**Background**

A builder of car-body and sheet-metal welding lines needs a floor-standing, six-axis spot welding robot arm, supplied complete with its welding gun. Its customers now buy arm and gun separately and lose weeks matching them. The maker is a medium-sized machinery firm. It has its own sheet-metal, grinding, machining, gear-cutting, welding and paint shops, and buys forgings, castings, mouldings, electronics, heat treatment and drives from regional suppliers.

**Goals**

- Carry 165 kg at the tool flange, gun included.
- Reach at least 2.4 m from the waist axis to the wrist centre.
- Turn at least 160° either way at the waist.
- Move at 100°/s or more on the three main axes and 150°/s on the wrist axes.
- Press the electrodes with at least 2 kN, open them by 110 mm, and weld 340 mm in from a panel's edge.
- Return to a weld within 0.3 mm.
- Let the lines that flex at the wrist be replaced on their own.

**Constraints**

- 300 a year, at a works cost of no more than 28,000 euros, gun included.
- Arm and gun together no heavier than 1,400 kg, for the customers' cranes.
- Floor plates have four M20 anchors on 480 x 540 mm.
- Tool flange to ISO 9409-1-125-6-M10; electrode caps to ISO 5821, 16 mm.
- Supplies: 400 V three-phase, air at 6 bar, cooling water at 4 bar. The controller and weld timer stand in separate cabinets.
- Two shifts a day among weld spatter, at 5 to 40 °C.
- Every axis holds when power fails. The three main axes have mechanical end stops that work at full speed and load.

# The design

**What the load does to the arm**

1. **Set the links from the reach.** The shoulder stands 325 mm out from the waist axis. The lower arm is 1,150 mm long, and the wrist centre lies 1,225 mm along and 300 mm above the elbow, so 1,261 mm from it. With the arm 76° forward, reach is 325 + 1,150 sin 76° + 1,261 = 2,702 mm.

2. **Balance the shoulder with a gas spring.** With the forearm level, the payload alone asks 165 x 9.81 x 2.57 = 4,160 N m of the shoulder. With the arm's own parts I estimate about 10,000.
   - A counterweight 0.4 m behind the axis would need (10,000 - 5,600) / (9.81 x 0.4) = 1,120 kg just to bring the load down to the drive's rating, which breaks the mass limit.
   - An unaided drive would need nearly twice the rating, which the cost aim rules out.
   - A spring from the turret's nose to the lower arm gives 39 kN x 0.253 m = 9,900 N m at full forward lean. It also pushes the right way at full backward lean.
   - Its pins stand out from one side. At the 50 mm spigot, bored 17.5 mm, the stress is 39,000 x 22 / 12,100 = 71 MPa, against C45's yield of about 305 MPa.

3. **Put the wrist motors behind the elbow.** Three motors of 10.2 kg at the wrist would add 30.6 x 9.81 x 1.225 = 368 N m to the elbow, a tenth of its rating. Instead, three nested shafts of 40, 25 and 15 mm run through the forearm. The price is more gears, and wrist axes that the controller must uncouple.

**Six drives, two motor sizes**

4. **Use cycloidal reducers with built-in main bearings.** Each one also carries its joint; at the bend axis a ball bearing on the far side of the fork helps. Two servo motor sizes cover all axes, which helps cost; every motor has a brake.

| Axis | Need | Rated / peak, N m |
|---|---|---|
| Waist | about 2,800 kg m² estimated; peak torque gives 3.5 rad/s² | 3,900 / 9,800 |
| Shoulder | 5,560 N m estimated at worst | 5,600 / 14,000 |
| Elbow | about 3,600 N m estimated, 165 kg at the flange | 3,700 / 9,300 |
| Roll, bend | about 850 N m estimated, gun held level | 1,000 / 2,500 |
| Twist | 165 kg may sit 600 / (165 x 9.81) = 0.37 m off axis | 600 / 1,500 |

   The shoulder motor gives 35 N m x 201 x 0.8 = 5,600 N m. At 115°/s it turns at 3,850 rpm, against a limit of 4,000. Its brake is bought for 55 N m and holds 55 x 201 = 11,055 N m, so it can hold the loaded arm, at about 10,000, with the spring empty. A brake that only matched the motor's 35 N m would hold 7,035. Thirty-six M10 screws on a 156 mm radius join reducer and arm. At 30 kN preload and 0.15 friction they hold 25 kN m, against 14 at peak.

**A full turn, with cables through the middle**

5. **Let the waist stop slide.** A fixed finger with the same crush sleeves would use (92 + 50 + 2 x 70) / 270 rad = 60° of the circle, leaving ±150°. Here the turret's dog pushes a finger along a rod, up to 76 mm either side of its middle, so the waist works to ±180° and stops a degree beyond. A steel crush sleeve at each end folds in a runaway and is then renewed.

6. **Run two packs through the hollow waist.** One feeds the motors; the other carries welding power, water, air and signals. They pass a 94 mm acetal liner and slide on acetal plates in the base. The weld pack parts at a plate on the elbow, so its wrist length changes by itself. Beyond that, a drum round the forearm holds the loop that rolls with axis 4. Sleeves and rubber-lined clamps guard the packs from spatter and chafing. The weld pack is only tied before the wrist's neck, and needs a sleeve there. A partition in the connector box keeps water couplings away from live sockets.

**A gun that air can close**

7. **Choose a scissor gun with an air cylinder.** A servo gun would control force better, but adds a seventh motor, drive and cable; the cost aim decides. A straight-acting gun puts its cylinder over the weld. There, 1.59 m from the bend axis, each kilogram costs that axis 9.81 x 1.59 = 15.6 N m, and the gun already takes about 850 of its 1,000 N m.
   - The four-stage cylinder gives 6,600 N on a 163 mm lever. At the tips, 472 mm from the pivot, that is 2.28 kN.
   - The rocker opens 16°, which parts the caps by about 128 mm. The throat is 472 - 78 = 394 mm deep.
   - The 32 mm copper electrode arms, bored 12 mm for water, see 2,280 x 169 / 3,150 = 122 MPa at the clamp. The copper must be bought hard, and the silver-soldering heat kept to the joint.
   - Rocker, fixed arm and holders are brass C360. It mills easily, but conducts only about a quarter as well as copper.
   - Laminate blocks, sleeves and bushes insulate the copper side from the aluminium frame.

**Iron where stiffness counts**

8. **Cast the eight main bodies in ductile iron.** The forearm tube, 154 mm outside with an 11 mm wall, sees only about 2,800,000 / 165,000 = 17 MPa, so stiffness rules. The same tube in aluminium would bend some 2.4 times as much, and the mass limit doesn't force it. At 300 a year, sand patterns pay where die-casting dies would not. Weldments would need long seams and stress relief before machining.

**Making**

- **Castings:** sand cast with 1.5° draft and cored rooms. The lower arm has two 70 mm core openings. Joint faces stand clear for milling, and most bearing and reducer pilots are bored.
- **Gears:** turned, hobbed, case-hardened 16MnCr5, with ground bores or seats. Mitre gears are bought hardened and ground, and shims set their mesh.
- **Forearm shafts:** sawn from hardened shafting. Separate splined ends are pressed into the bend and twist shafts, since hobbing wants soft steel.
- **Brackets, connector box and gear cover:** laser-cut sheet, bent where needed, so no press tools are bought.
- **Gun frame and larger conductors:** mostly milled from plate and bar. Where both dowels of a pair stand in round holes, the pieces are finish-reamed together and stay together.
- **Bought:** motors, reducers, gas spring, transformer, cylinder, valve, bearings, seals, clamps and connectors.

**Assembly and service**

1. Anchor the base, fit the open connector box, and lay and clamp both packs.
2. Add the waist reducer, stop, centre gear, turret and waist motor, threading the packs through.
3. Fit the shoulder drive and lower arm. Pin the gas spring empty, then charge it.
4. Hang the elbow housing, then add the forearm with its shafts, the drum and the three wrist motors.
5. Build and shim the wrist on a bench. It slides onto two splines and comes off again at its flange.
6. Bolt on the spacer and the bench-built gun, then lay the packs up the arm and close the box.
7. Fill the gear rooms with grease. Zero each axis with gauge pins.

In service, caps and shanks twist off their tapers. The spring's charge needs regular checks, because the shoulder motor can't hold a loaded arm at full forward reach without it. A leak between checks could drop the arm on someone, so the controller compares the shoulder's torque with what load, pose and speed ask, and stops the robot when the two differ by 1,500 N m. At full forward lean that is a loss of 1,500 / 9,900 = 15% of the spring's push. Should the spring empty at once, the motor's peak of 14,000 N m carries the standing arm until the brake closes. An arm on its way down has only 14,000 - 10,000 = 4,000 N m left to stop it and could still drop some way, so nobody may be within its reach while it runs; the buyer must still be asked for an interlocked fence.

**Check against the brief**

- **165 kg payload:** to be tested. By estimate the shoulder has under 1% in hand and the elbow about 3%, and only with the load's centre at the flange. The gun, about 110 kg, asks less. Both moments must be recalculated from weighed parts before release, and a drive that falls short enlarged.
- **Reach:** met, 2.70 m against 2.4. Larger absorbers on the shoulder will take some forward travel, but at 46° the arm still reaches 325 + 1,150 sin 46° + 1,261 = 2,413 mm.
- **Waist travel:** met, ±180° against ±160°.
- **Speed:** motor speeds and ratios allow 115°/s or more on the main axes and 175°/s or more on the wrist, against 100 and 150. Under full load it is to be tested: at 115°/s the 5.5 kW shoulder motor gives only 5,500 x 0.8 / 2.01 = 2,190 N m continuously. Each motor's load over a cycle must be worked out first, and any that overheats replaced by a larger one.
- **Gun:** opening and throat met, at about 128 mm and 394 mm against 110 and 340. The force is to be tested: 2.28 kN as the caps meet leaves 12% for friction and for the rocker's weight when the gun hangs upside down. If that is too little, the cylinder needs a larger bore. Heating in the brass and fatigue of the copper electrode arms, also at their water ports, are to be calculated, then tested. The fixed arm is bolted solid, so the controller must correct for cap wear.
- **Return within 0.3 mm:** to be tested. Gear and spline play in the bend train gives (0.1/60 + 0.08/35 + 0.03/11.7) / 71 x 1,592 = 0.15 mm at the tips. Reducer play and the other axes come on top and must be summed: one arc minute at the bend is 0.46 mm.
- **Wrist lines:** met, by the junction plate.
- **Mass:** met by estimate, 1,210 kg with the gun against 1,400.
- **Anchors, flange, caps and supplies:** met, with M20 on 480 x 540 mm, six M10 on a 125 mm circle, 16 mm caps, 400 V and 6 bar. Whether 4 bar drives 12 l/min of water through the hoses isn't shown and has to be worked out.
- **Spatter, temperature and two shifts:** to be tested. The lives of reducers, gears and flexing packs need a duty cycle from the buyer.
- **Holding without power:** brakes are on all six axes, and the shoulder's is sized to hold the loaded arm without the spring. The wrist brakes have no stated torque yet; twist needs 600 / 85.5 = 7 N m. Their holding torque is to be tested, and so is the controller's watch on the spring.
- **End stops:** the waist's is to be tested at an estimated 6.6 kJ. Missed on shoulder and elbow, whose polyurethane pads and buffers take only a slow overrun. Before release those axes need larger absorbers that work at full speed and load, or a runaway arm could hit someone. Their stroke, the travel that it costs, and the strength of the cast ribs and ears that take the blow have to be worked out. The model doesn't have these absorbers yet.
- **Cost:** not costed, so the 28,000 euros aren't shown; quotes and shop hours must be totalled. Two motor sizes, sand castings and the air cylinder serve it.

design.py (build123d, millimetres) builds the pieces and their assembly, and ends with product, the parts list, where each made piece names the folder of its shop programs. Its other words: bodies: what moves as one, the first standing still; joins: how the copies of a body hold; joints: a tree, each at 0 in the pose drawn; stops: copies that meet at the end of a range; loops: pins that close a linkage; couples: gears, screws, belts and cables; followers: pushed along until they touch; springs: their two ends; order: each copy with the way it comes from, and how far; show: about six seconds of the product at work; stands: false if it is held, hung or bolted down; mounted: what a wall, door or bench holds; pushed: stays until it is moved on; yearly: how many are made in a year; spec: the ratings, loads, sizes and flows of such a product; drives: what moves each axis; tools: tool points with their payload; harnesses: wires and cables with their ends, holds and runs, cut to length; tolerances: datums, sizes and fits that matter, by piece. Part 1 of 6:

FILE: design.py
"""Six-axis spot welding robot of the 165 kg class, with an air-driven scissor gun."""

import math
from bisect import bisect
from collections import namedtuple
from functools import cache
from itertools import accumulate

from build123d import *


# ---- Axes and pose
SHOULDER_OUT, SHOULDER_UP = 325, 650
ARM_LONG, ELBOW_UP, FOREARM_LONG, FLANGE_OUT = 1150, 300, 1225, 225
LEAN, RISE, GUN_RISE, GUN_OPEN = 44, 26, 6, 6  # lower arm back from upright; forearm and gun above level; rocker off the weld
ARM_BACK, ARM_FORWARD, FOREARM_UP, FOREARM_DOWN, OVERRUN = 60, 76, 90, 86, 1  # travel of axes 2 and 3 from upright and from square, and from there on to the buffers

# ---- Shop sizes
DRAFT, LEAD_IN, REAMED_OFF = 1.5, 0.5, 0.5
SLIP, RUN, CENTRED, TIGHT, SNUG = 0.04, 0.1, 0.03, 0.03, 0.01  # on the diameter: slip fit, running fit, spigot of a motor or reducer; press fit, the one tight ring of a bearing
BACKLASH, MITRE_BACKLASH = 0.05, 0.04
SPLINE_MODULE, SPLINE_ANGLE, SPLINE_PLAY = 0.8, 25, 0.03  # flank-centred splines in the sizes of DIN 5480, but with the 25 degrees of the shop's hob
SHIM, END_PLAY, SHIMS = 0.5, 0.05, {15: 21, 25: 35}  # DIN 988, outside by bore; each is picked from 0.2 to 0.8 thick as it is fitted
PITCH = {3: 0.5, 4: 0.7, 5: 0.8, 6: 1, 8: 1.25, 10: 1.5, 12: 1.75, 16: 2, 20: 2.5}
CLEAR = {3: 3.4, 4: 4.5, 5: 5.5, 6: 6.6, 8: 9, 10: 11, 12: 13.5, 16: 17.5, 20: 22}
HEAD = {3: (5.5, 2.5, 6.5), 4: (7, 3, 8), 5: (8.5, 4, 10), 6: (10, 5, 11), 8: (13, 6, 15), 10: (16, 8, 18), 12: (18, 10, 20), 16: (24, 14, 26)}  # ISO 4762: head, key, counterbore
KEYS = {15: (5, 5, 3), 22: (6, 6, 3.5), 25: (8, 5, 3), 35: (10, 8, 5), 40: (12, 6, 3.5)}  # DIN 6885 by shaft: width, height, depth of the seat
Circlip = namedtuple("Circlip", "d thick groove slot wide lug gap")
BORE_CLIP, SHAFT_CLIP = Circlip(42, 1.75, 44.5, 1.85, 4.1, 5.9, 7.1), Circlip(60, 2, 57, 2.15, 5.8, 7.4, 6.3)  # DIN 472, DIN 471
CLINCH_HOLE = 6.4  # self-clinching nut M5
BEARINGS = {"6002": (15, 32, 9), "6005": (25, 47, 12), "6302": (15, 42, 13), "6908": (40, 62, 12), "6912": (60, 85, 13)}
NEEDLES, THRUST, THRUST_WASHER = (15, 21, 12), (15, 28, 4), 1  # HK1512; AXK1528 between its two washers; one such washer AS1528
NEEDLE_BORE = NEEDLES[1] - 0.025  # ground to the N7 of a drawn cup; the needle sleeve's bore is sized last, in its gear
WAVE_WASHER, WAVE_HIGH = (23, 31.6, 0.5), 1.6  # 2.3 high when it is free; its 175 N bear the three shafts and wheels with the forearm upright
CONICAL = {8: (8.4, 18, 2), 10: (10.5, 23, 2.5), 12: (13, 29, 3)}  # DIN 6796 spring washers, pressed flat
END_WASHER, SHAFT_WASHER, MITRE_WASHER, WAIST_WASHER = (6.4, 18, 1.6), (8.4, 25, 4), (8.4, 28, 4), (8.4, 45, 4)
ARM_ZERO_PIN, WRIST_ZERO_PIN = 10, 6
DOWEL_FLOAT = 1  # a dowel far from its mate, in blind holes, or beside a bought spigot has so much room each way in a slot
# Cut edges are broken 0.2 to 0.5 before coating: in the tumbler or the program, and by hand where they lie in a cast skin or on a flange that the cutter doesn't reach

# ---- Base: origin on the floor, on axis 1
FOOT_X, FOOT_Y, FOOT_H, PAD_H = 300, 320, 35, 7
ANCHOR_X, ANCHOR_Y, ANCHOR_H = 240, 270, 125
BASE_R, BASE_H, BASE_FLAT, BASE_FRONT, BASE_CORNER = 294, 190, 282, 150, 50
BASE_FLOOR, BASE_WALL, GLIDE_R, GLIDE_T = 24, 20, 255, 3
DUCT_END, DUCT_Y, DUCT_H = -345, 200, 178
WINDOW_Y, WINDOW_Z = 160, (42, 152)
BOX_DEEP, BOX_Y, BOX_Z, BOX_T, EARTH_WASHER_T = 117, 315, (16, 212), 3, 0.7
PARTITION_X, HOOD_FLANGE, HOOD_WINDOW, HOOD_HOLES = 105, (43, 93), (35, 65), (32, 83)  # bulkhead housing of size 10B
HOOD_LEVERS, HOOD_PITCH = 57, 75  # width over the levers' pegs
RATING_PLATE, ZERO_PLATE, TAG_T = (90, 36), (30, 18), 1
BOARD_SIZE, BOARD_HOLES, BOARD_T, STANDOFF = (80, 90), (70, 80), 1.6, 11
CELLS, CELL_RIVETS = ((0, 22), (20, 22)), ((6, -2.75), (-6, -49.25))

# ---- Turret: origin as the base's
DISC_R, DOME_R, DISC_Z, RIM_Z, CARRIER_Z, GEAR_ROOM_Z = 232, 159, (275, 352), 328, 280, 330
WAIST_MOTOR_ANGLE, WAIST_MOTOR_Z = 200, 378
WAIST_MODULE, WAIST_TEETH = 2.5, (24, 108)
CABLE_TUBE, LINER_BORE = (100, 110, 138), 94  # bore, outside, collar
BARREL_R, COLUMN_Y, COLUMN_BACK = 190, (-66, 125), 72
SHOULDER_WALL = (55, 95)  # seats of the reducer and of the motor
NOSE, NOSE_R = (427, 413), 65
SPRING_Y, SPRING_EYE, SPRING_PIN, SPRING_D, SPRING_ON_ARM = -232, 44, 60, 90, 715
SPRING_BORE, SPRING_ROD = 75, 45  # nitrogen at 200 bar gives 32 kN extended and 39 kN compressed, so that axis 2 holds 165 kg within its rating at either end
GUARD_Y, BRACKET_T = -236, 5
DOG_W, DOG_T, DOG_Z, DOG_ANGLE = 92, 50, 295, -52
STOP_R, STOP_LONG, STOP_Y, STOP_WALL, STOP_H, STOP_FLOOR = 292, 390, (-45, 30), 14, 82, 23
STOP_ROD_D, STOP_ROD_LONG, STOP_ROD_UP = 35, 382, 54
FINGER_W, FINGER_BUSH_D, FINGER_TIP, FINGER_TRAVEL = 50, 39, (46, 34), 76  # the dog carries the finger along, so that axis 1 stops 1 degree past either half turn
CRUSH_D, CRUSH_LONG = 41, 70  # each sleeve bears the drive's 36 kN; in a runaway it folds by 52 at 105 kN, which with the brake takes 6.6 kJ, and is then renewed
STOP_WINDOW = FINGER_W + 2 * (FINGER_TRAVEL + CRUSH_LONG)
LUG_X, LUG_Y, LUG_TOP = (248, 348), (36, 105), 868

# ---- Lower arm: origin on axis 2, x along the arm, z to its back
HUB_R, TOP_R, ARM_PARTING = 178, 155, -135
ARM_WALL, CORE_HOLES = 14, (400, 580)
VENT_FLAT, DRILL_SLOPE = 11, 10  # where the skin slopes by more, a vent's drill starts on a small cast flat
ARM_ROWS = [  # x, half depth, outer face, inner face, fullness of the outer side
    (0, HUB_R, -168, -80, 4.5), (100, 171, -169, -80, 4.5), (190, 160, -170, -76, 4.3), (270, 150, -170, -45, 4), (370, 139, -170, -12, 4),
    (480, 130, -171, -2, 4), (600, 123, -173, -8, 4), (710, 115, -182, -38, 3.8), (815, 109, -208, -72, 3.5), (905, 109, -236, -88, 3.2),
    (990, 124, -253, -106, 3), (1070, 146, -260, -113, 2.8), (ARM_LONG, TOP_R, -262, -114, 2.8)]
HUB_FACE, TOP_FACE, HUB_SCREW_R, HUB_SCREWS = -70, -110, 156, 36
CAP_D, CAP_T, CAP_DEEP = 120, 12, 26  # the cap that keeps the elbow's grease out of the arm
SLOT_R, SLOT_PITCH, SLOT_W, SLOT_FLOOR = 93, 30, 36, -205
RAIL_Y, RAIL_LEGS, RAIL_STOCK = -296, ((300, 156), (870, 120)), 3  # each leg: its middle, and the milled face that it stands on
PACK_Z = {"weld": 84, "motor": 18}
BUFFER_D, BUFFER_H, BUFFER_STUD, STRIKER_T = 35, 15, 10, 36
PAD_SIZE, PAD_HIGH, PAD_PLATE, PAD_PITCH = (50, 80), 40, 5, 50  # the stop pads of axis 2
Rib = namedtuple("Rib", "x wide z top buffers high")  # on the inner face: its middle, its width, its front and back end, y of its top and of its two buffers, their height
RIBS = {"shoulder": Rib(222, 56, (-30, 30), 32, -10, PAD_HIGH), "elbow": Rib(975, 46, (-96, 28), -64, -82, BUFFER_H)}

# ---- Elbow housing: origin on axis 3, x along the forearm
ELBOW_R, ELBOW_Y, ELBOW_FACE, ELBOW_MOTOR_Y, ELBOW_MOTOR_TURN = 160, (-60, 105), -65, 45, 15
CASE_BACK, CASE_FRONT, CASE_WALL, CASE_PILOT = 25, 180, 12, 170
CASE_ROWS = [(CASE_BACK, 180, 460, -132, 164, (6, 3)), (110, 181, 458, -130, 162, (5, 3)), (CASE_FRONT, 174, 426, -126, 126, (2, 2))]  # x, bottom, top, near, far, fullness
SHELF_Z, SHELF_FRONT = 166, 12
CASE_LUGS, CASE_LUG_TOP, CASE_RIM = (105, 143), 478, (18, 4)
TAIL_BOSS_D, TAIL_BOSS_X = 50, 50  # on the back wall, for the twist shaft's tail bearing
JUNCTION_AT = (10, 174, 320)

# ---- Forearm: origin on axis 4, above axis 3
TUBE_R, TUBE_WALL, TUBE_ROOT_R, TUBE_FLANGE_R, TUBE_FLANGE_X, NOSE_CONE_R, TUBE_END = 77, 11, 97, 123, 200, 97, 930
DRUM_R, DRUM_T, DRUM_STEP, DRUM_LAP, DRUM_END = 154, 4, 480, 20, 725
DRUM_CLAMP, TUBE_SCREW_R, BULKHEAD, ROLL_SEAL = 285, 110, (834, 848), (40, 55, 8)
STRAP_R, STRAP_SLANT, STRAP_LONG, STRAP_TAB = 100, 6, 335, 228
WRIST_MODULE, PINION_TEETH, WHEEL_W = 2, 30, 18
Stage = namedtuple("Stage", "teeth angle x shaft")  # wheel's teeth, where its motor stands round the axis, wheel's rear face, shaft
STAGES = {"roll": Stage(75, 124, 106, 40), "bend": Stage(60, 12, 84, 25), "twist": Stage(45, 219, 62, 15)}
Shaft = namedtuple("Shaft", "axis bore start end keys reliefs spline")  # keys: middle and length; reliefs, between the journals: from and to; spline: its length from the start
SHAFTS = {  # the shafts stay in the forearm; the spindles belong to the wrist, and their muffs slide onto the shafts' spline ends
    "Roll shaft": Shaft("roll", 30, 182, 928, ((210, 36), (906, 36)), (), 0),
    "Bend shaft": Shaft("bend", 16, 118, 930, ((150, 20),), (), 0),
    "Twist shaft": Shaft("twist", 0, TAIL_BOSS_X - BEARINGS["6002"][2], 954, ((70, 18),), ((100, 240), (280, 768), (808, 915)), 0),
    "Bend spindle": Shaft("bend", 16, 994, 1174, ((1162, 20),), ((1030, 1134),), 11.5),
    "Twist spindle": Shaft("twist", 0, 977, 1209.5, ((1199, 16),), ((1050, 1165),), 18)}
MUFFS = {"bend": (30, 80), "twist": (20, 35)}  # outside, length
SPLINE_ENDS = {"bend": (20, 40, 24), "twist": (11, 30, 20)}  # diameter and length of the shank that is pressed into the shaft, length of the spline
SPLINE_TIGHT, SPLINE_PIN_BACK = {"bend": 0.06, "twist": TIGHT}, 22  # the ground shanks' interference; the thin one is also cross-pinned, so far behind its shoulder
SPLINE_TEETH = {"bend": 30, "twist": 17}
NECK_LONG, NECK_DEEP = 8.5, 1.9  # behind each spindle's spline, for the hob to run out
SHAFT_LEAD, RELIEF = (0.4, 2), 0.2
STEADY_D, STEADY_LONG, STEADY_DEEP, SPINDLE_STEADY = 17, 15, 150, 45  # bushes in reamed seats of the bend shaft and spindle keep the twist shaft and spindle from whirling

# ---- Wrist: origin where axes 4, 5 and 6 meet
WRIST_BACK, WRIST_FLANGE_R, WRIST_FLANGE_T, NECK_ROOT_R, NECK_R, HEAD_R, HEAD_NEAR, TRUNNION_END = -250, 88, 15, 57, 50, 68, -58, 87
WRIST_PILOT, CARTRIDGE_D, CARTRIDGE_SEAT, CARTRIDGE_REAR = 90, 80, 66, 39
CARTRIDGE_FLANGE, CARTRIDGE_SCREW_R = (110, 10), 48  # this flange also centres the wrist on the roll reducer
COVER_R, COVER_Y = 110, (-152, -103)
SWING_R, SWING_FRONT, CHEEK_Y, CHEEK_FLOOR = 86, 180, (58, 112), TRUNNION_END
SIDE_MODULE, SIDE_TEETH, SIDE_GEAR_Y = 2.5, 22, (88, 102)
SIDE_STEP = SIDE_MODULE * SIDE_TEETH
Mitre = namedtuple("Mitre", "module face back toe hub bore")  # back, toe: its two faces, from the apex
MITRE_TEETH, LARGE_MITRE, SMALL_MITRE = 20, Mitre(3.5, 14, 74, 38.5, 48, 25), Mitre(2, 9, 34, 15.5, 28, 15)  # a shim behind each sets its distance from the apex
CARTRIDGE_LONG = -WRIST_BACK - LARGE_MITRE.back - SHIM
FORK_BEARING, FORK_SEAL = 68, (65, 85, 8)
CROSS_BEARINGS = (SMALL_MITRE.back + SHIM, FORK_BEARING)
CIRCLIP_AT = FORK_BEARING + BEARINGS["6302"][2]
FLANGE_D, FLANGE_T, FLANGE_RECESS, FLANGE_SCREW_R = 160, 18, 80, 62.5  # ISO 9409-1-125-6-M10

# ---- Drives
Motor = namedtuple("Motor", "side long brake cap cap_d pilot shaft reach screw_r screw flange")
LARGE_MOTOR = Motor(180, 150, 48, 52, 110, 114.3, 35, 79, 100, 12, 18)
SMALL_MOTOR = Motor(130, 130, 42, 40, 84, 110, 22, 55, 72.5, 8, 12)
# Steps are (diameter, up to z), after the z at which they start; z runs to the output face, where the inputs of waist and bend also come in; the others' are at the opposite end.
Reducer = namedtuple("Reducer", "ratio case carrier crank bearing rows kilos")
REDUCERS = {
    "waist": Reducer(37, (0, (440, 25), (520, 55), (456, 107)), (2, (390, 108), (420, 115)), (2, (190, 50), (200, 70), (190, 133)), (374, 416, 22), (6, 79), (36, 60, 10, 3)),
    "shoulder": Reducer(201, (12, (300, 90), (340, 125), (286, 131)), (0, (270, 122)), (-30, (56, 50), (66, 70), (56, 122)), (250, 284, 20), (18, 68), (17.5, 40, 2.2, 1.8)),
    "elbow": Reducer(185, (2, (238, 55), (250, 75), (295, 100)), (4, (206, 88), (226, 120)), (-25, (56, 50), (66, 70), (56, 105)), (190, 222, 18), (8, 64), (10.5, 25, 2, 1.2)),
    "roll": Reducer(57, (0, (158, 35), (190, 55)), (0, (138, 56), (156, 80)), (-10, (60, 36), (68, 50), (60, 66)), (133, 150, 10), (4, 40), (2.6, 7.4, 1.1, 0.25)),
    "bend": Reducer(71, (0, (158, 35), (190, 55)), (3, (138, 56), (156, 80), (WRIST_PILOT, 84)), (3, (60, 36), (68, 50), (60, 64 - SHIM), (25, 99)), (133, 150, 10), (6, 40), (2.8, 6.8, 1.5, 0.25)),
    "twist": Reducer(57, (0, (134, 32), (160, 47)), (0, (116, 48), (132, 59), (60, 63)), (-22, (15, SHIM - 4), (36, 20), (44, 32), (36, 50)), (110, 126, 9), (4, 26), (1.5, 4.1, 0.45, 0.18))}
INPUT_KEYS = {"bend": (25, 20, 77), "twist": (15, 16, -12.5)}  # on the reducer's input shaft: its diameter, the key's length and middle
CLAMPS = {"large": (72, 55), "medium": (46, 40), "small": (36, 33), "slim": (30, 33), "narrow": (23, 33), "lead": (12, 20)}  # bore, and its middle above the bracket
CLAMP_STUD, LINER_WEB, CUFF_AT = 10, 5, 6  # half the width of a wide liner's web, and where the sleeves end beside it, each in a stiff cuff of the liner's bore
WIDE = {"large": (14, 22), "medium": (13, 17)}  # half the width of band and liner
CLAMP_HALVES = dict.fromkeys(CLAMPS, (9, 12)) | WIDE
PACK_D = {"weld": 29, "gun": 27, "motor": 17}  # the braided bundles as the liners squeeze them: the weld pack, what is left of it on the gun, and the motor pack beyond the turret
Port = namedtuple("Port", "thread pitch long hose")
PORTS = {"straight": Port(10, 1, 6, 8), "elbow": Port(10, 1, 6, 8), "main": Port(16, 1.5, 9, 12)}

# ---- Gun: origin on the rocker's pivot, x to the tips, y up, z to the near side
PIVOT_OUT, PIVOT_UP, PIVOT_D, BUSH_D = 895, 35, 30, 40
SPACER_D, SPACER_BORE, SPACER_LONG, SPACER_FLOOR = 190, 148, 110, 16
ADAPTER_WEB, ADAPTER_LONG, ADAPTER_H = 20, 95, 168
ARM_Z, LUG_Z, CORE_Z, PLATE_Z, CHEEK_Z, FORK_Z = 20, 50, 58, 70, 82, 85  # half widths, from the copper outward
TRANSFORMER_X, TRANSFORMER_Y = (-620, -190), (-143, 25)
FIXED_ARM_X, FIXED_ARM_Y = -95, (-165, -63)
HOLDER_X, HOLDER_LONG, HOLDER_LAP, HOLDER_Y, HOLDER_GRIP, SLIT = 58, 245, 120, (-80, 22), 80, 2
PINCH_AT, HOLDER_NECK = ((200, -27), (230, -27)), (160, 166, 2)
SLIT_SAW = (215, -70, 125)  # where the saw stops, and its diameter
EAR, EAR_SLOT, EAR_SAW, EAR_PIN = (-72, 162), 20, (-110, 168, 125), 16
ELECTRODE_D, ELECTRODE_BORE, ELECTRODE_LONG, TIP, TIP_LONG = 32, 12, 275, (472, 12), 97
SHANK_D, SHANK_GRIP, POST_D, POST_Z = 16, 20, 24, (11, 54)
WATER_IN, WATER_OUT = 150, 140  # along the electrode arm, and along its holder
BAFFLE, BAFFLE_WAYS, BAFFLE_T = (136, 258), (143, 254), 3  # along the electrode arm
COOLING_TUBE, COOLING_BORE, COOLING_END = 6, 5, 82
ARM_SEAL, ARM_SEAL_SEAT = (14, 2), 1.5
TRUNNION, TRUNNION_D, TRUNNION_BUSH_D, TRUNNION_BUSH_LONG = (-290, 159), 22, 25, 10
CYLINDER_SIDE, CYLINDER_D, CYLINDER_BORE, CYLINDER_CAPS = 86, 70, 63, ((-428, -388), (-238, -198), (-35, 65))
CYLINDER_STROKE, PISTON_T, GUN_WIDE = 50, 24, 10  # the pistons are home when the rocker has opened so much further
TERMINAL_X, SHUNT_T, SHUNT_UP, SHUNT_PITCH, ROCKER_BACK, BUS_T, BUS_GRIP = -160, 22, 66, 24, -52, 25, 14
SHUNT_BOLTS, SHUNT_END = (-6, 48), (-24, 19)  # height of each pair of screws; the solid end about it


# ======================================================================== Features

X, Y, Z = Vector(1, 0, 0), Vector(0, 1, 0), Vector(0, 0, 1)
HERE = Location()
Drilled = namedtuple("Drilled", "at along d depth tap thread pitch kind", defaults=(0, 0, 0, "twist"))  # kind: twist, flat or reamed
Seat = namedtuple("Seat", "at out d depth inner", defaults=(0,))  # a bore below the face at "at"; with inner, a spigot is left standing
Pocket = namedtuple("Pocket", "floor outline high")


def polar(r, angle):
    return r * math.cos(math.radians(angle)), r * math.sin(math.radians(angle))


def spoke(axis, angle):
    """A way square to a main axis: from y toward z round X, from x toward z round Y, from x toward y round Z."""
    a, b = polar(1, angle)
    return Vector(0, a, b) if abs(axis.X) > 0.99 else Vector(a, 0, b) if abs(axis.Y) > 0.99 else Vector(a, b, 0)


def ring(centre, axis, r, angles):
    return [Vector(centre) + spoke(axis, a) * r for a in angles]


def spaced(count, first=0):
    return [first + 360 * k / count for k in range(count)]


def aim(at, way, side=None):
    """A place whose z points along way, and whose x toward side."""
    return Plane(Vector(at), x_dir=side or (X if abs(way.X) < 1e-6 else Y if abs(way.Y) < 1e-6 else Z), z_dir=way).location


def point(place, *at):
    return (place * Pos(*at)).position


def heading(place, way):
    return point(place, way) - place.position


def wrapped(*circles):
    """The face inside a line drawn anticlockwise round circles (x, y, r); a negative r is a hollow, none is a corner."""
    circles = [(Vector(*c[:2]), c[2] if len(c) > 2 else 0) for c in circles]
    spans, edges = [], []
    for (a, r), (b, s) in zip(circles, circles[1:] + circles[:1]):
        out = (b - a).normalized().rotate(Axis.Z, -math.degrees(math.acos((r - s) / (b - a).length)))
        spans.append((a + out * r, b + out * s, out.rotate(Axis.Z, 90)))
    for (_, last, way), (start, end, _) in zip(spans[-1:] + spans, spans):
        if (start - last).length > 1e-6:
            edges.append(Edge.make_tangent_arc(last, way, start))
        edges.append(Edge.make_line(start, end))
    return Face(Wire(edges))


def contour(*corners):
    """The face inside corners (x, y), or (x, y, r) where one is rounded."""
    if sum(a[0] * b[1] - a[1] * b[0] for a, b in zip(corners, corners[1:] + corners[:1])) < 0:
        corners = corners[::-1]
    circles = []
    for before, corner, after in zip(corners[-1:] + corners, corners, corners[1:] + corners[:1]):
        at, r = Vector(*corner[:2]), corner[2] if len(corner) > 2 else 0
        a, b = (Vector(*before[:2]) - at).normalized(), (Vector(*after[:2]) - at).normalized()
        centre = at + (a + b) * (r / abs(a.cross(b).Z)) if r else at
        circles.append((centre.X, centre.Y, math.copysign(r, b.cross(a).Z)))
    return wrapped(*circles)


def oblong(x0, x1, y0, y1, r=0):
    return contour((x0, y0, r), (x1, y0, r), (x1, y1, r), (x0, y1, r))


def centred(wide, high, r=0):
    return oblong(-wide / 2, wide / 2, -high / 2, high / 2, r)


def slab(outline, z0, z1, place=HERE):
    return place * Solid.extrude(Pos(0, 0, z0) * outline, (0, 0, z1 - z0))


def rod(d, z0, z1, place=HERE):
    return place * Solid.make_cylinder(d / 2, z1 - z0, Plane.XY.offset(z0))


def spun(*profile, place=HERE):
    """A profile of (radius, z) or (radius, z, rounding), revolved about z."""
    return place * Solid.revolve(Plane.XZ * contour(*profile), 360, Axis.Z)


def drafted(outline, high, rounding=0, place=HERE):
    """An outline drawn up (or down) from the parting with draft, and rounded at its far edge."""
    solid = Solid.extrude_taper(outline, (0, 0, abs(high)), DRAFT)
    if rounding:
        solid = solid.fillet(rounding, solid.faces().sort_by(Axis.Z)[-1].edges())
    return place * (solid if high > 0 else solid.mirror(Plane.XY))


def stairs(steps, inside=False, edge=LEAD_IN):
    """The (radius, z) line of steps, with a lead-in on every outer corner."""
    start, *steps = steps
    way, line = -1 if inside else 1, []
    for k, (d, end) in enumerate(steps):
        r = d / 2
        line += [(r - way * edge, start), (r, start + edge)] if d and edge and (k == 0 or way * (d - steps[k - 1][0]) > 0) else [(r, start)]
        line += [(r, end - edge), (r - way * edge, end)] if d and edge and (k == len(steps) - 1 or way * (d - steps[k + 1][0]) > 0) else [(r, end)]
        start = end
    return [p for k, p in enumerate(line) if not k or math.dist(p, line[k - 1]) > 1e-6]


def turned(outside, inside=None, edge=LEAD_IN):
    bore = stairs(inside, True, edge) if inside else [(0, outside[0]), (0, outside[-1][1])]
    return spun(*stairs(outside, edge=edge), *bore[::-1])


def cut(*solids):
    add(list(solids), mode=Mode.SUBTRACT)


def drill(holes):
    tools = []
    for h in holes:
        floor = [(h.d / 2, h.depth)] + [((h.d - REAMED_OFF) / 2, h.depth)] * (h.kind == "reamed" and h.d > 13)
        tip = 0 if h.kind == "flat" else floor[-1][0] / math.tan(math.radians(59))
        mouth = [(h.tap / 2, -LEAD_IN), (h.tap / 2, h.thread), (h.d / 2, h.thread)] if h.tap else [(h.d / 2, -LEAD_IN)]
        tools.append((h.kind == "flat", spun((0, -LEAD_IN), *mouth, *floor, (0, h.depth + tip), place=aim(h.at, h.along))))
    for flat in (True, False):
        if some := [tool for kind, tool in tools if kind == flat]:
            cut(*some)


def bore(seats):
    for s in seats:
        r, i = s.d / 2, s.inner / 2
        wall = [(i - LEAD_IN, 0), (i, -LEAD_IN), (i, -s.depth), (r, -s.depth), (r, 0)] if i else [(0, 0), (0, -s.depth), (r, -s.depth), (r, -LEAD_IN), (r + LEAD_IN, 0)]
        cut(spun(*wall, place=aim(s.at, s.out)))


def sink(pockets):
    cut(*[slab(p.outline, 0, p.high, p.floor) for p in pockets])


def tapped(at, along, size, engaged, pitch=0):
    pitch = pitch or PITCH[size]
    thread = math.ceil(engaged + 2 * pitch)
    return Drilled(Vector(at), along, round(size - pitch + 0.001, 1), math.ceil(thread + 2.5 * pitch), size, thread, pitch)


def spot_face(at, out, d, high):
    return Drilled(Vector(at) + out * high, -out, d, high, kind="flat")


def reamed(at, along, d, depth):
    return Drilled(Vector(at), along, d, depth, kind="reamed")


def keyway(shaft, z0, z1):
    wide, high, deep = KEYS[shaft]
    return slab(oblong(0, shaft / 2 + high - deep + 0.3, -wide / 2, wide / 2), z0, z1)


def key_place(shaft, z):
    return aim((shaft / 2 - KEYS[shaft][2], 0, z), X, Z)


def key_outline(shaft, long):
    r = KEYS[shaft][0] / 2
    return wrapped((r - long / 2, 0, r), (long / 2 - r, 0, r))


def flank(module, teeth, backlash=BACKLASH, angle=20, shift=0):
    """One involute flank from root to tip, as (radius, angle from the tooth's middle)."""
    pitch, angle = module * teeth / 2, math.radians(angle)
    base, root, tip = pitch * math.cos(angle), pitch + (shift - 1.25) * module, pitch + (shift + 1) * module
    roll = lambda r: math.tan(math.acos(min(base / r, 1))) - math.acos(min(base / r, 1))
    low, thick = max(base, root), module * (math.pi / 2 + 2 * shift * math.tan(angle)) - backlash
    radii = [root] * (root < base) + [low + (tip - low) * f for f in (0, 0.1, 0.3, 0.6, 1)]
    return [(r, math.degrees(thick / 2 / pitch + roll(pitch) - roll(r))) for r in radii]


def tooth_edges(side):
    """A tooth's edges from the points of its upper flank."""
    upper, lower = [Vector(x, y) for x, y in side], [Vector(x, -y) for x, y in side]
    feet = [Edge.make_line(*line[:2]) for line in (lower, upper) if len(line) > 5]
    return [*feet, Edge.make_spline(lower[-5:]), Edge.make_line(lower[-1], upper[-1]), Edge.make_spline(upper[-5:])]


def hob(module, teeth, z0, z1, *form):
    """Cuts the gaps of a spur gear that has a tooth on +x."""
    side = flank(module, teeth, *form)
    gap = [polar(r, 180 / teeth - a) for r, a in side]
    (x0, y0), (x1, y1) = gap[0], gap[-1]
    edges = [e for e in tooth_edges(gap) if abs(e.center().Y) > 1e-6]
    edges += [Edge.make_line((x0, -y0), (x0, y0)), *Wire.make_polygon([(x1, -y1), (x1 + 1, -y1), (x1 + 1, y1), (x1, y1)], close=False).edges()]
    cut(*[slab(Face(Wire(edges)), z0, z1, Rot(0, 0, a)) for a in spaced(teeth, 180 / teeth)])


def spline_form(axis):
    """Backlash, pressure angle, and the shift that brings the tips to the shaft's diameter."""
    return 0, SPLINE_ANGLE, (STAGES[axis].shaft / SPLINE_MODULE - SPLINE_TEETH[axis] - 2) / 2


def spline_bore(axis):
    """The corners of a muff's broached bore; its straight flanks touch the shaft's teeth at half height."""
    teeth, r = SPLINE_TEETH[axis], STAGES[axis].shaft / 2 - SPLINE_MODULE
    x, y = polar(r, 90 / teeth)
    side = [(x + t, y + SPLINE_PLAY / 2 - t * math.tan(math.radians(SPLINE_ANGLE - 90 / teeth))) for t in (-0.8 * SPLINE_MODULE, 1.15 * SPLINE_MODULE)]
    return [tuple(Vector(*p).rotate(Axis.Z, a))[:2] for a in spaced(teeth) for p in [(x, -y) for x, y in side] + side[::-1]]


def meshed(angle, toward, teeth, other):
    """The angle of a gear that meshes, in the direction toward, with one that stands at angle."""
    return toward + 180 + 180 / other - (angle - toward) * teeth / other


def section(x, y0, y1, z0, z1, n, mid, slope):
    """The outline across X at x: y0 to y1 wide at height mid, z0 to z1 high; n (above, below): 2 an ellipse, 6 nearly square."""
    y, half, edges = (y0 + y1) / 2, (y1 - y0) / 2, []
    for high, power in zip((z1 - mid, z0 - mid), n):
        lean = min(slope * abs(high), 0.6 * half)
        turns = [k * math.pi / 400 for k in range(401)]
        rise = [abs(math.sin(t)) ** (2 / power) if 0 < k < 400 else 0 for k, t in enumerate(turns)]
        fine = [Vector(x, y + (half - lean * r) * math.copysign(abs(math.cos(t)) ** (2 / power), math.cos(t)), mid + high * r) for t, r in zip(turns, rise)]
        run = [0, *accumulate((b - a).length for a, b in zip(fine, fine[1:]))]
        spots = [(bisect(run, s := run[-1] * k / 12) - 1, s) for k in range(1, 12)]
        points = [fine[0], *(fine[i] + (fine[i + 1] - fine[i]) * ((s - run[i]) / (run[i + 1] - run[i])) for i, s in spots), fine[-1]]
        ways = [Vector(0, -lean, way * high).normalized() * (run[-1] / 12) for way in (1, -1)]
        edges.append(Edge.make_spline(points, ways, parameters=list(range(13)), scale=False))
    return Wire(edges)


def even(rows, count):
    """Rows at even steps, on curves that pass through the given ones and never overshoot them."""
    flat = [(*r[:5], *r[5]) for r in rows]
    steps = [math.hypot(b[0] - a[0], max(abs(v - u) for u, v in zip(a[1:5], b[1:5]))) for a, b in zip(flat, flat[1:])]
    rates = [[(v - u) / h for u, v in zip(a, b)] for a, b, h in zip(flat, flat[1:], steps)]
    slopes = [rates[0], *([2 * p * q / (p + q) if p * q > 0 else 0 for p, q in zip(a, b)] for a, b in zip(rates, rates[1:])), rates[-1]]
    out = []
    for i in range(count):
        s, k = i * sum(steps) / (count - 1), 0
        while k < len(steps) - 1 and s > steps[k]:
            s, k = s - steps[k], k + 1
        t, h = s / steps[k], steps[k]
        r = [(1 + 2 * t) * (1 - t) ** 2 * a + t * (1 - t) ** 2 * h * p + t * t * (3 - 2 * t) * b + t * t * (t - 1) * h * q for a, b, p, q in zip(flat[k], flat[k + 1], slopes[k], slopes[k + 1])]
        out.append((*r[:5], (r[5], r[6])))
    return out


def sculpted(rows, parting, count):
    """A smooth solid along X through rows (x, bottom, top, near y, far y, (near, far fullness)), widest at y = parting."""
    rows = even([(x, low, high, -far, -near, n) for x, low, high, near, far, n in rows], count)
    beside = [(rows[max(k - 1, 0)], rows[min(k + 1, count - 1)]) for k in range(count)]
    steep = [min(math.hypot(1, max(abs(b[1] - a[1]), abs(b[2] - a[2])) / (b[0] - a[0])), 4) for a, b in beside]
    return Solid.make_loft([Plane.XZ * section(*r, -parting, math.tan(math.radians(DRAFT)) * s) for r, s in zip(rows, steep)])


SIDE = Plane.XZ.location  # outlines in x and z, drawn toward the near side


class Sheet:
    """A bent sheet. Each panel has its place as bent, its place in the flat, and its outline."""

    K = 0.43

    def __init__(self, thick, outline):
        self.thick, self.radius, self.panels, self.bends = thick, 1.2 * thick, [(HERE, HERE, outline)], []

    def flange(self, a, b, angle, shape, on=0):
        """Bends up (or down) from the edge a to b, which has its panel on the right; shape is a length, or an outline with x along the edge."""
        a, b = Vector(*a), Vector(*b)
        wide, edge = (b - a).length, aim(a, Z, b - a)
        pivot = self.thick + self.radius if angle > 0 else -self.radius
        allowance = math.radians(abs(angle)) * (self.radius + self.K * self.thick)
        bent, flat = self.panels[on][0] * edge, self.panels[on][1] * edge
        outline = shape if isinstance(shape, Face) else oblong(0, wide, 0, shape)
        self.panels.append((bent * Pos(0, 0, pivot) * Rot(angle, 0, 0) * Pos(0, 0, -pivot), flat * Pos(0, allowance, 0), outline))
        self.bends.append((bent, flat, wide, angle, pivot, allowance))
        return self

    def solids(self):
        bends = [place * Solid.revolve(Plane.XZ * oblong(0, wide, 0, self.thick), abs(angle), Axis((0, 0, pivot), (angle, 0, 0))) for place, _, wide, angle, pivot, _ in self.bends]
        return [slab(outline, 0, self.thick, place) for place, _, outline in self.panels] + bends


class Screws:
    """A pattern of cap screws on a link: points under the heads, the way that the heads face, and the thickness that they grip."""

    stock = {}

    def __init__(self, link, points, out, size, long, grip):
        self.size, self.long, self.grip = size, long, grip
        self.places = [link * aim(p, out) for p in points]
        copies = Screws.stock.setdefault((size, long), [])
        self.names = [f"Screw M{size}x{long}-{len(copies) + k + 1}" for k in range(len(points))]
        self.way = heading(link, out)
        copies += self.places

    def seen(self, piece):
        exact = lambda v: Vector(*(round(c, 7) for c in v))
        return [(exact(p.position), exact(heading(p, Z))) for p in (piece.inverse() * place for place in self.places)]

    def clear(self, piece, sunk=0):
        holes = [Drilled(at, -out, CLEAR[self.size], self.grip + 1) for at, out in self.seen(piece)]
        return [spot_face(at, out, HEAD[self.size][2], sunk) for at, out in self.seen(piece) if sunk] + holes

    def tapped(self, piece, through=0):
        return [tapped(at - out * self.grip, -out, self.size, through or self.long - self.grip) for at, out in self.seen(piece)]

    def clinched(self, piece):
        return [Drilled(at - out * self.grip, -out, CLINCH_HOLE, BOX_T) for at, out in self.seen(piece)]


class Dowels:
    """Dowel pins across a joint, half in each piece: points on the joint face, and the way out of the lower piece; into is the copy that they are pressed into, or one for each."""

    stock = {}

    def __init__(self, link, points, out, d, long, into):
        self.d, self.long, self.way = d, long, heading(link, out)
        self.into = [into] * len(points) if isinstance(into, str) else into
        self.places = [link * aim(p, out) for p in points]
        copies = Dowels.stock.setdefault((d, long), [])
        self.names = [f"Dowel {d}x{long}-{len(copies) + k + 1}" for k in range(len(points))]
        copies += self.places

    def reamed(self, piece, start=0, way=-1):
        """Holes that begin start above the joint face, and run down (or up)."""
        return [Drilled(at + out * start, out * way, self.d, self.long / 2 + 1, kind="reamed") for at, out in (within(piece, place) for place in self.places)]

    def slot(self, piece, deep, way=-1):
        """The slot for the last dowel, down (or up) from the joint face. It points at the first, or for a single one at the piece's origin."""
        at, out = within(piece, self.places[-1])
        first = within(piece, self.places[0])[0] if len(self.places) > 1 else Vector()
        r = (self.d + SLIP) / 2
        return Pocket(aim(at + out * way * deep, out * -way, at - first), wrapped((-DOWEL_FLOAT, 0, r), (DOWEL_FLOAT, 0, r)), deep)


def within(piece, place):
    """A place's point and z way, in a piece's own coordinates."""
    own = piece.inverse() * place
    return Vector(*(round(c, 7) for c in own.position)), Vector(*(round(c, 9) for c in heading(own, Z)))


def ports(piece, places, size, engaged, face=0, pitch=0):
    """Tapped holes for the studs, plugs or fittings that stand at places; with face, on a spot face of that diameter."""
    spots = [within(piece, place) for place in places]
    return [spot_face(at, out, face, 12) for at, out in spots if face] + [tapped(at, -out, size, engaged, pitch) for at, out in spots]


# ======================================================================== Where things stand

def leaning(back):
    """The lower arm's place on the turret."""
    return Pos(SHOULDER_OUT, 0, SHOULDER_UP) * Rot(0, -90 - back, 0)


def folded(down):
    """The elbow housing's place on the lower arm, with the forearm so far below square."""
    return Pos(ARM_LONG, 0, 0) * Rot(0, 90 + down, 0)


ARM = leaning(LEAN)
ELBOW = ARM * folded(LEAN - RISE)
FOREARM = ELBOW * Pos(0, 0, ELBOW_UP)
WRIST = FOREARM * Pos(FOREARM_LONG, 0, 0)
SWING = WRIST * Rot(0, RISE - GUN_RISE, 0)
GUN = SWING * Pos(FLANGE_OUT + PIVOT_OUT, 0, PIVOT_UP) * SIDE
ROCKER = GUN * Rot(0, 0, GUN_OPEN)


def on_forearm(x, angle=0, way=X):
    return FOREARM * aim((x, 0, 0), way, spoke(X, angle))


def on_cheek(k, y, angle=0):
    """On the axis of the first, second or third side gear."""
    return SWING * aim((k * SIDE_STEP, y, 0), Y, spoke(Y, angle))


# Base
BOX = aim((DUCT_END, 0, 0), -X, -Y)  # x to the near side, y up, z backward
PANEL = BOX * Pos(0, 0, BOX_DEEP)
LID = Pos(DUCT_END - BOX_DEEP / 2 - 3, 0, BOX_Z[1])
BOARD = PANEL * Pos(-240, 114, -STANDOFF) * Rot(0, 180, 0)
BOARD_POSTS = [Vector(i * BOARD_HOLES[0] / 2, j * BOARD_HOLES[1] / 2, 0) for i in (-1, 1) for j in (-1, 1)]
INLETS = {"main power": (-2 * HOOD_PITCH, 97), "wrist power": (-HOOD_PITCH, 97), "encoder": (0, 97), "weld": (65, 112), "signal": (65, 60), "feed": (140, 115), "return": (140, 72), "air": (268, 150)}
HOODS = {"main power": "Hood socket-1", "wrist power": "Wrist socket-1", "encoder": "Encoder socket-1"}
INLET = {name: PANEL * Pos(*at, BOX_T) for name, at in INLETS.items()}
PARTITION = BOX * aim((PARTITION_X, 0, 0), X, Y)  # water and air lie on its near side, all that is live on its far side
EARTHS = {name: BOX * aim((x, y, BOX_T + EARTH_WASHER_T), Z, way) for name, x, y, way in (  # ring terminals on serrated washers bond box and base; each wire leaves along x
    ("earth", -181, 97, X), ("weld earth", 80, 166, -Y), ("gun earth", 38, 166, -Y), ("box earth", -40, 166, -X))}
PANEL_EARTH = PANEL * aim((-40, 180, -EARTH_WASHER_T), -Z, -X)
GLIDES = [Pos(0, 0, BASE_FLOOR), Pos(0, 0, BASE_FLOOR + GLIDE_T) * Rot(180, 0, 0)]
STOP = aim(spoke(Z, DOG_ANGLE) * -STOP_R + Z * BASE_H, Z, spoke(Z, DOG_ANGLE - 90))  # opposite the dog; y toward axis 1
STOP_ROD = STOP * aim((-STOP_ROD_LONG / 2, 0, STOP_ROD_UP), X, Y)
FINGER = STOP_ROD * Pos(0, 0, (STOP_ROD_LONG - FINGER_W) / 2)
CRUSH_SLEEVES = [STOP * aim((k * STOP_WINDOW / 2, 0, STOP_ROD_UP), X * -k, Y) for k in (-1, 1)]
RATING = BOX * aim((BOX_Y, 174, BOX_DEEP / 2), X, Z)
ANCHORS = [Pos(i * ANCHOR_X, j * ANCHOR_Y, 0) for i in (-1, 1) for j in (-1, 1)]

# Drives
WAIST_CENTRES = WAIST_MODULE * sum(WAIST_TEETH) / 2
WAIST_MOTOR = Vector(*polar(WAIST_CENTRES, WAIST_MOTOR_ANGLE), WAIST_MOTOR_Z)
WAIST_PINION = Pos(WAIST_MOTOR) * aim((0, 0, 0), -Z, spoke(Z, meshed(0, WAIST_MOTOR_ANGLE, *WAIST_TEETH[::-1])))
CENTRE_GEAR = Pos(0, 0, 295)
WRIST_MOTORS = {axis: Vector(CASE_BACK, *polar(WRIST_MODULE * (s.teeth + PINION_TEETH) / 2, s.angle)) for axis, s in STAGES.items()}
MOTOR = {  # z along the shaft, x toward the sockets
    "waist": aim(WAIST_MOTOR, -Z, Y),
    "shoulder": aim((SHOULDER_OUT, SHOULDER_WALL[1], SHOULDER_UP), -Y, -X),
    "elbow": ELBOW * aim((0, ELBOW_MOTOR_Y, 0), -Y, spoke(Y, ELBOW_MOTOR_TURN)),
    **{axis: FOREARM * aim(WRIST_MOTORS[axis], X, side) for axis, side in (("roll", -Y), ("bend", Z), ("twist", -Y))}}
ROTOR = {"waist": WAIST_PINION, "shoulder": MOTOR["shoulder"], "elbow": MOTOR["elbow"],
         **{axis: FOREARM * aim(WRIST_MOTORS[axis], X, spoke(X, meshed(0, s.angle, s.teeth, PINION_TEETH))) for axis, s in STAGES.items()}}
HALF_TOOTH = 180 / MITRE_TEETH
SIDE_TURNS = list(accumulate(range(2), lambda angle, _: meshed(angle, 0, SIDE_TEETH, SIDE_TEETH), initial=HALF_TOOTH + RISE - GUN_RISE))
LAST_TURN = SIDE_TURNS[2] + HALF_TOOTH
REDUCER = {
    "waist": Pos(0, 0, BASE_H - 25),
    "shoulder": aim((SHOULDER_OUT, SHOULDER_WALL[0], SHOULDER_UP), -Y, -X),
    "elbow": ELBOW * aim((0, ELBOW_FACE + 75, 0), -Y, spoke(Y, ELBOW_MOTOR_TURN)),
    "roll": on_forearm(TUBE_END - 35),
    "bend": WRIST * aim((0, HEAD_NEAR - 80, 0), Y, spoke(Y, HALF_TOOTH)),
    "twist": SWING * aim((SWING_FRONT - 32, 0, 0), X, spoke(X, LAST_TURN))}
LARGE_MITRES = [on_forearm(FOREARM_LONG, way=-X), WRIST * aim((0, 0, 0), -Y, spoke(Y, HALF_TOOTH))]  # origin at the apex, z toward the hub
SMALL_MITRES = [on_forearm(FOREARM_LONG, way=-X), on_cheek(0, 0, SIDE_TURNS[0]), on_cheek(2, 0, SIDE_TURNS[2]), SWING * aim((2 * SIDE_STEP, 0, 0), X, spoke(X, LAST_TURN))]
GEAR_COVER = SWING * Pos(0, CHEEK_Y[1] + BRACKET_T, 0) * SIDE
FLANGE = SWING * aim((FLANGE_OUT - FLANGE_T, 0, 0), X)

# Gas spring: z from the turret's pin toward the arm's
SPRING_FOOT, SPRING_HEAD = Vector(NOSE[0], SPRING_Y, NOSE[1]), point(ARM, SPRING_ON_ARM, SPRING_Y, 0)
SPRING = aim(SPRING_FOOT, SPRING_HEAD - SPRING_FOOT, Y)
SPRING_LONG = (SPRING_HEAD - SPRING_FOOT).length
SPRING_FACE = SPRING_Y + SPRING_EYE / 2
SPRING_PINS = [aim((p.X, SPRING_FACE, p.Z), -Y) for p in (SPRING_FOOT, SPRING_HEAD)]

# Guards and brackets
GUARD = Pos(0, GUARD_Y, 0) * SIDE
STAY = Pos(WAIST_MOTOR)
RAIL = ARM * Pos(0, RAIL_Y, 0) * SIDE
SHELF = ELBOW * Pos(0, 0, SHELF_Z)
DRUM = on_forearm(TUBE_FLANGE_X)
ROLL_BRACKET = WRIST * aim((WRIST_BACK + WRIST_FLANGE_T, 0, 0), X)
DOG = aim(spoke(Z, DOG_ANGLE) * (DISC_R - 5) + Z * DOG_Z, spoke(Z, DOG_ANGLE), spoke(Z, DOG_ANGLE + 90))
SLOPE = math.tan(math.radians(DRAFT))
PADS, BUFFERS = ([ARM * aim((rib.x, rib.buffers, z - way * SLOPE * (rib.buffers - ARM_PARTING)), spoke(X, way * (90 - DRAFT))) for way, z in zip((-1, 1), rib.z)] for rib in RIBS.values())
LAP_BOLTS = [on_forearm(DRUM_STEP + DRUM_LAP / 2) * aim(spoke(Z, a) * DRUM_R, spoke(Z, a), Z) for a in spaced(3, 270)]  # their round heads lie inside, toward the pack
JUNCTION = ELBOW * aim(JUNCTION_AT, X, Y)  # the weld pack parts here, so that its wrist length is changed by itself
OUTLETS = {"weld": (44, 22), "signal": (100, 24), "feed": (32, -30), "return": (67, -30), "air": (102, -30)}
OUTLET = {name: JUNCTION * Pos(*at, BRACKET_T) for name, at in OUTLETS.items()}
STRAP = ROLL_BRACKET * Pos(0, -STRAP_R, -1.2 * BRACKET_T) * Rot(90 - STRAP_SLANT, 0, 0)


def clamp(size, link, at, out, along):
    return size, link * aim(at, out, along)


CLAMP = {  # z out of the bracket, x along the pack
    "weld base": clamp("slim", HERE, (-170, -28, BASE_FLOOR + 18), Z, -X),
    "motor base": clamp("narrow", HERE, (-170, 28, BASE_FLOOR + 18), Z, X),
    "weld waist": clamp("slim", Pos(COLUMN_BACK, 0, 425) * Rot(0, 0, DRAFT), (0, -25, 0), -X, -Z),
    "motor waist": clamp("narrow", Pos(COLUMN_BACK, 0, 425) * Rot(0, 0, -DRAFT), (0, 25, 0), -X, Z),
    "motor stay": clamp("medium", STAY, (-220, 0, BRACKET_T), Z, -Y),
    "weld guard": clamp("medium", GUARD, (-70, 376, BRACKET_T), Z, X),
    "motor guard": clamp("medium", GUARD, (-118, 320, BRACKET_T), Z, X),
    "weld loop": clamp("large", GUARD, (112, 432, BRACKET_T), Z, spoke(Z, 10)),
    "motor loop": clamp("medium", GUARD, (170, 366, BRACKET_T), Z, spoke(Z, 205)),
    "weld low": clamp("large", RAIL, (297, 106, BRACKET_T), Z, X),
    "motor low": clamp("medium", RAIL, (332, PACK_Z["motor"], BRACKET_T), Z, X),
    "weld high": clamp("large", RAIL, (885, PACK_Z["weld"], BRACKET_T), Z, X),
    "motor high": clamp("medium", RAIL, (811, PACK_Z["motor"], BRACKET_T), Z, X),
    "weld elbow": clamp("large", ELBOW, (-165, RAIL_Y - BRACKET_T, 138), -Y, spoke(Y, 130)),
    "motor elbow": clamp("medium", ELBOW, (-92, RAIL_Y - BRACKET_T, 125), -Y, -Z),
    "motor hub": clamp("lead", ELBOW, (3 - ELBOW_R, 60, 0), -X, Y),
    "motor cheek": clamp("lead", ELBOW, (175, ELBOW_Y[1] - 1, 105), Y, X),
    "weld hub": clamp("small", ELBOW, spoke(Y, 135) * (ELBOW_R - 2) + Y * 20, spoke(Y, 135), Y),
    "weld drum": clamp("small", FOREARM, (DRUM_CLAMP, 0, -TUBE_R - 6), -Z, -Y),
    "weld roll": clamp("small", STRAP, (0, -STRAP_LONG, 1.2 * BRACKET_T), -Z, X),
    "weld mouth": clamp("small", STRAP, (76, -STRAP_TAB, 1.2 * BRACKET_T), -Z, Y),
    "weld neck": clamp("small", WRIST, (-200, 105, -20), Y, X),
    "weld swing": clamp("medium", SWING, (120, CHEEK_Y[1] + BRACKET_T, -66), Y, spoke(Y, -25)),
    "weld gun": clamp("medium", GUN, (-728, -70, -CHEEK_Z), -Z, spoke(Z, 95)),
    "weld far": clamp("small", SWING, (FLANGE_OUT + SPACER_FLOOR, 33, 0), X, -Y),
    "weld near": clamp("small", SWING, (FLANGE_OUT + SPACER_FLOOR, -33, 0), X, -Y),
    "weld side": clamp("large", GUN, (-615, -30, PLATE_Z), Z, spoke(Z, 12))}
JAMMED = ["motor stay", "weld guard", "motor guard", "weld loop", "motor loop", "weld low", "motor low", "weld high", "motor high", "weld elbow", "motor elbow",
          "weld roll", "weld mouth", "weld neck", "weld swing"]  # on sheet brackets, a thin nut locks the stud
# The liner of each wide clamp holds the cuffs of two lengths of sleeve, and its web between them grips the lines themselves
GRIPS = {name: (size, "gun" if name == "weld side" else name.split()[0]) for name, (size, _) in CLAMP.items() if size in WIDE}


def studs(piece, *names, face=0):
    return ports(piece, [CLAMP[name][1] for name in names], 8, CLAMP_STUD, face)

GREASE = {
    "turret": [aim((20, -118, DISC_Z[1] - 5), Z), aim((-40, 118, DISC_Z[1] - 5), Z), aim((SHOULDER_OUT, SHOULDER_WALL[1], SHOULDER_UP + 99), Y)],  # axis 1 in and out, axis 2 in
    "arm": [ARM * aim((0, -166, 0), -Y), ARM * aim((ARM_LONG, TOP_FACE - 8, TOP_R), Z)],  # axes 2 and 3 out
    "elbow": [ELBOW * aim((100, -127, 262), -Y), ELBOW * aim((100, 154, 262), Y), ELBOW * aim(Y * ELBOW_MOTOR_Y + spoke(Y, ELBOW_MOTOR_TURN - 90) * 103, Y)],  # gear case in and out, axis 3 in
    "forearm": [FOREARM * aim(X * 860 + spoke(X, a) * NOSE_CONE_R, spoke(X, a)) for a in (-60, 90)],  # axis 4
    "wrist": [WRIST * aim((0, 5, k * HEAD_R), Z * k) for k in (1, -1)],  # the two mitre pairs, and axis 5 out
    "nose": [SWING * aim((139, 0, k * SWING_R), Z * k) for k in (1, -1)],  # axis 6 and its mitre pair
    "swing": [SWING * aim((48, COVER_Y[0] + 3, 29), -Y), *[SWING * aim((SIDE_STEP * (1 - k / 2), CHEEK_Y[1] + BRACKET_T, 22 * k), Y) for k in (1, -1)]]}  # axis 5 in, side gears in and out
ACCESS = SWING * aim((2 * SIDE_STEP, -44, 0), -Y)  # the driver's way to the screw of the nose's mitre gear


def grease_ways(piece, places, deep):
    """Plug threads, drilled on until they meet their room."""
    return [hole._replace(depth=deep) for hole in ports(piece, places, 10, 10, 0, 1)]


# Gun
SPACER = SWING * aim((FLANGE_OUT, 0, 0), X)
ADAPTER_X = SPACER_LONG - PIVOT_OUT
HOLDERS = [GUN * Pos(HOLDER_X, TIP[1] - TIP_LONG, 0), ROCKER * Pos(HOLDER_X, TIP[1] + TIP_LONG, 0) * Rot(180, 0, 0)]
ELECTRODES = [h * aim((HOLDER_LONG - HOLDER_GRIP, 0, 0), X, Y) for h in HOLDERS]
SHANK_AT = TIP[0] - HOLDER_X - HOLDER_LONG + HOLDER_GRIP
SHANKS = [e * aim((0, 0, SHANK_AT), X) for e in ELECTRODES]
ROD_EYE = point(GUN.inverse() * ROCKER, *EAR, 0)
ROD_LONG = (ROD_EYE - Vector(*TRUNNION)).length
PISTON_OUT = ROD_LONG - (point(Rot(0, 0, GUN_OPEN + GUN_WIDE), *EAR, 0) - Vector(*TRUNNION)).length
CYLINDER = GUN * aim((*TRUNNION, 0), ROD_EYE - Vector(*TRUNNION), Z)
VALVE = GUN * aim((-582, TRANSFORMER_Y[1], -18), Y, X)
ARM_BOLTS, EAR_BOLTS = [(x, y) for x in (-75, 18) for y in (-82, -146)], [(x, y) for y in (20, -45) for x in (-748, -706)]
CHEEK_BOLTS = ((-315, -15), (-260, 33), (-255, -58), (-208, -13))
LUG_PINS, ARM_PINS = ([(x, sum(FIXED_ARM_Y) / 2) for x in pair] for pair in ((-78, 22), (-56, 0)))  # two sets that don't touch, so that the arm stays insulated
SHUNT_PLATES = [GUN * aim((TERMINAL_X + SHUNT_T, SHUNT_BOLTS[0], 0), X, Y), ROCKER * aim((ROCKER_BACK - SHUNT_T, SHUNT_BOLTS[1], 0), -X, Y)]
FITTING = {  # z out of the port; on an elbow the tube leaves along x
    "feed": ("main", GUN * aim((-330, 45, -15), -X)), "return": ("main", GUN * aim((-330, 66, -40), -X)),
    "upper feed": ("straight", GUN * aim((-215, 70, -42), X)), "upper return": ("straight", GUN * aim((-215, 45, -38), X)),
    "lower feed": ("elbow", GUN * aim((-225, TRANSFORMER_Y[0], 42), -Y, X)), "lower return": ("elbow", GUN * aim((-225, TRANSFORMER_Y[0], -42), -Y, X)),
    "lower tip": ("elbow", ELECTRODES[0] * aim((2 - ELECTRODE_D / 2, 0, WATER_IN), -X, -Z)), "upper tip": ("elbow", ELECTRODES[1] * aim((2 - ELECTRODE_D / 2, 0, WATER_IN), -X, -Z)),
    "lower holder": ("elbow", HOLDERS[0] * aim((WATER_OUT, HOLDER_Y[0], 0), -Y, -X)), "upper holder": ("elbow", HOLDERS[1] * aim((WATER_OUT, HOLDER_Y[0], 0), -Y, -X)),
    "air": ("elbow", VALVE * aim((10, 0, 62), Z, -X)), "close": ("straight", VALVE * aim((55, 14, 48), X)), "open": ("straight", VALVE * aim((55, -10, 48), X)),
    "closing port": ("elbow", CYLINDER * aim((-CYLINDER_SIDE / 2, 0, -408), -X, Z)), "opening port": ("elbow", CYLINDER * aim((-CYLINDER_SIDE / 2, 0, -218), -X, Z))}


def fittings(piece, *names):
    return [hole for kind, place in map(FITTING.get, names) for hole in ports(piece, [place], PORTS[kind].thread, PORTS[kind].long, 0, PORTS[kind].pitch)]


# ======================================================================== Screw patterns
# Screws and studs go in with thread locker, and the joint faces of the gear rooms get liquid gasket; neither is drawn

def motor_screws(axis, motor, long):
    return Screws(MOTOR[axis], ring((0, 0, -motor.flange), Z, motor.screw_r, spaced(4, 45)), -Z, motor.screw, long, motor.flange)


def end_screw(place, washer, gap):
    """The screw in a shaft's end, which stops gap short of the washer that lies at place."""
    size, thick = int(washer[0]), washer[2]
    return Screws(place, [(0, 0, thick)], Z, size, {6: 12, 8: 20}[size], thick + gap)


BOX_SCREWS = Screws(BOX, [(i * 181, z, BOX_T) for i in (-1, 1) for z in (45, 150)], Z, 8, 20, BOX_T)
EARTH_SCREWS = Screws(HERE, [point(place, 0, 0, 1) for place in EARTHS.values()], -X, 6, 12, BOX_T + EARTH_WASHER_T + 1)
PANEL_EARTH_SCREW = Screws(PANEL_EARTH, [(0, 0, 1)], Z, 6, 12, EARTH_WASHER_T + 1)
PARTITION_SCREWS = Screws(BOX, [(PARTITION_X + 20, BOX_Z[0], z) for z in (30, 94)], -Y, 5, 10, BOX_T)
GLIDE_SCREWS = Screws(HERE, [(x, j * y, BASE_FLOOR + GLIDE_T) for j in (1, -1) for x, y in ((-128, 130), (20, 14))], Z, 5, 10, GLIDE_T)
STOP_SCREWS = Screws(STOP, [(i * 95, j * 15, 11) for i in (-1, 1) for j in (-1, 1)], Z, 12, 35, 11)
PANEL_SCREWS = Screws(PANEL, [(i * 297, z, BOX_T) for i in (-1, 1) for z in (42, 114, 186)], Z, 5, 10, BOX_T)
LID_SCREWS = Screws(LID, [(i * 44, y, BOX_T) for i in (-1, 1) for y in (-290, -97, 97, 290)], Z, 5, 10, BOX_T)
SOCKET_SCREWS = [Screws(INLET[name], [(i * HOOD_HOLES[0] / 2, j * HOOD_HOLES[1] / 2, 5) for i in (-1, 1) for j in (-1, 1)], Z, 4, 10, 5) for name in HOODS]
BOARD_SCREWS = Screws(BOARD, [p + Z * BOARD_T for p in BOARD_POSTS], Z, 3, 6, BOARD_T)
WAIST_CASE = Screws(HERE, ring((0, 0, BASE_H + 30), Z, 244, [a + b for a in spaced(12, 15) for b in (-3.5, 3.5)]), Z, 12, 50, 30)
WAIST_CARRIER = Screws(HERE, ring((0, 0, CARRIER_Z + 40), Z, 175, [*range(70, 147, 19), *range(256, 317, 15)]), Z, 16, 65, 40)
COLLAR_SCREWS = Screws(HERE, ring((0, 0, GEAR_ROOM_Z), Z, 62, spaced(4, 45)), -Z, 5, 10, 4)
GEAR_SCREWS = Screws(CENTRE_GEAR, ring((0, 0, 19), Z, 80, spaced(6)), Z, 8, 30, 16)
MOTOR_SCREWS = {axis: motor_screws(axis, SMALL_MOTOR, 25) if axis in STAGES else motor_screws(axis, LARGE_MOTOR, 35) for axis in MOTOR}
INPUT_SCREWS = {axis: Screws(MOTOR[axis], [(0, 0, 140)], Z, 8, 80, 61) for axis in ("shoulder", "elbow")}
PINION_ENDS = {axis: ROTOR[axis] * Pos(0, 0, m.reach + 1) for axis, m in (("waist", LARGE_MOTOR), *((axis, SMALL_MOTOR) for axis in STAGES))}  # a washer here draws each pinion onto its shaft's shoulder
PINION_SCREWS = {axis: end_screw(place, WAIST_WASHER if axis == "waist" else SHAFT_WASHER, 1) for axis, place in PINION_ENDS.items()}
SHOULDER_CARRIER = Screws(HERE, ring((SHOULDER_OUT, SHOULDER_WALL[0] + 23, SHOULDER_UP), Y, 113, [a + b for a in spaced(4) for b in (-27, -12, 12, 27)]), Y, 16, 45, 23)
SHOULDER_CASE = Screws(ARM, ring((0, HUB_FACE - 78, 0), Y, HUB_SCREW_R, spaced(HUB_SCREWS, 5)), -Y, 10, 100, 78)
PIN_SCREWS = [Screws(place, [(0, 0, SPRING_EYE - 4)], Z, 16, 100, SPRING_EYE + 26) for place in SPRING_PINS]
GUARD_SCREWS = Screws(GUARD, [(x, 308, BRACKET_T) for x in (-75, 5, 55)], Z, 10, 25, BRACKET_T)
STAY_SCREWS = Screws(STAY, [(-106, y, BRACKET_T) for y in (-22, 22)], Z, 8, 20, BRACKET_T)
DOG_SCREWS = Screws(DOG, [(x, 0, 26) for x in (-24, 24)], Z, 16, 45, 26)
PAD_SCREWS = [Screws(place, [(0, j * PAD_PITCH / 2, PAD_PLATE) for j in (-1, 1)], Z, 8, 20, PAD_PLATE) for place in PADS]
RAIL_SCREWS = Screws(ARM, [(x + i * 22, ARM_PARTING, z + BRACKET_T) for x, z in RAIL_LEGS for i in (-1, 1)], Z, 8, 20, BRACKET_T)
SLOTS = [aim(Vector(ARM_LONG, SLOT_FLOOR, 0) + spoke(Y, a) * SLOT_R, -Y, spoke(Y, a + 90)) for a in spaced(3, 60)]
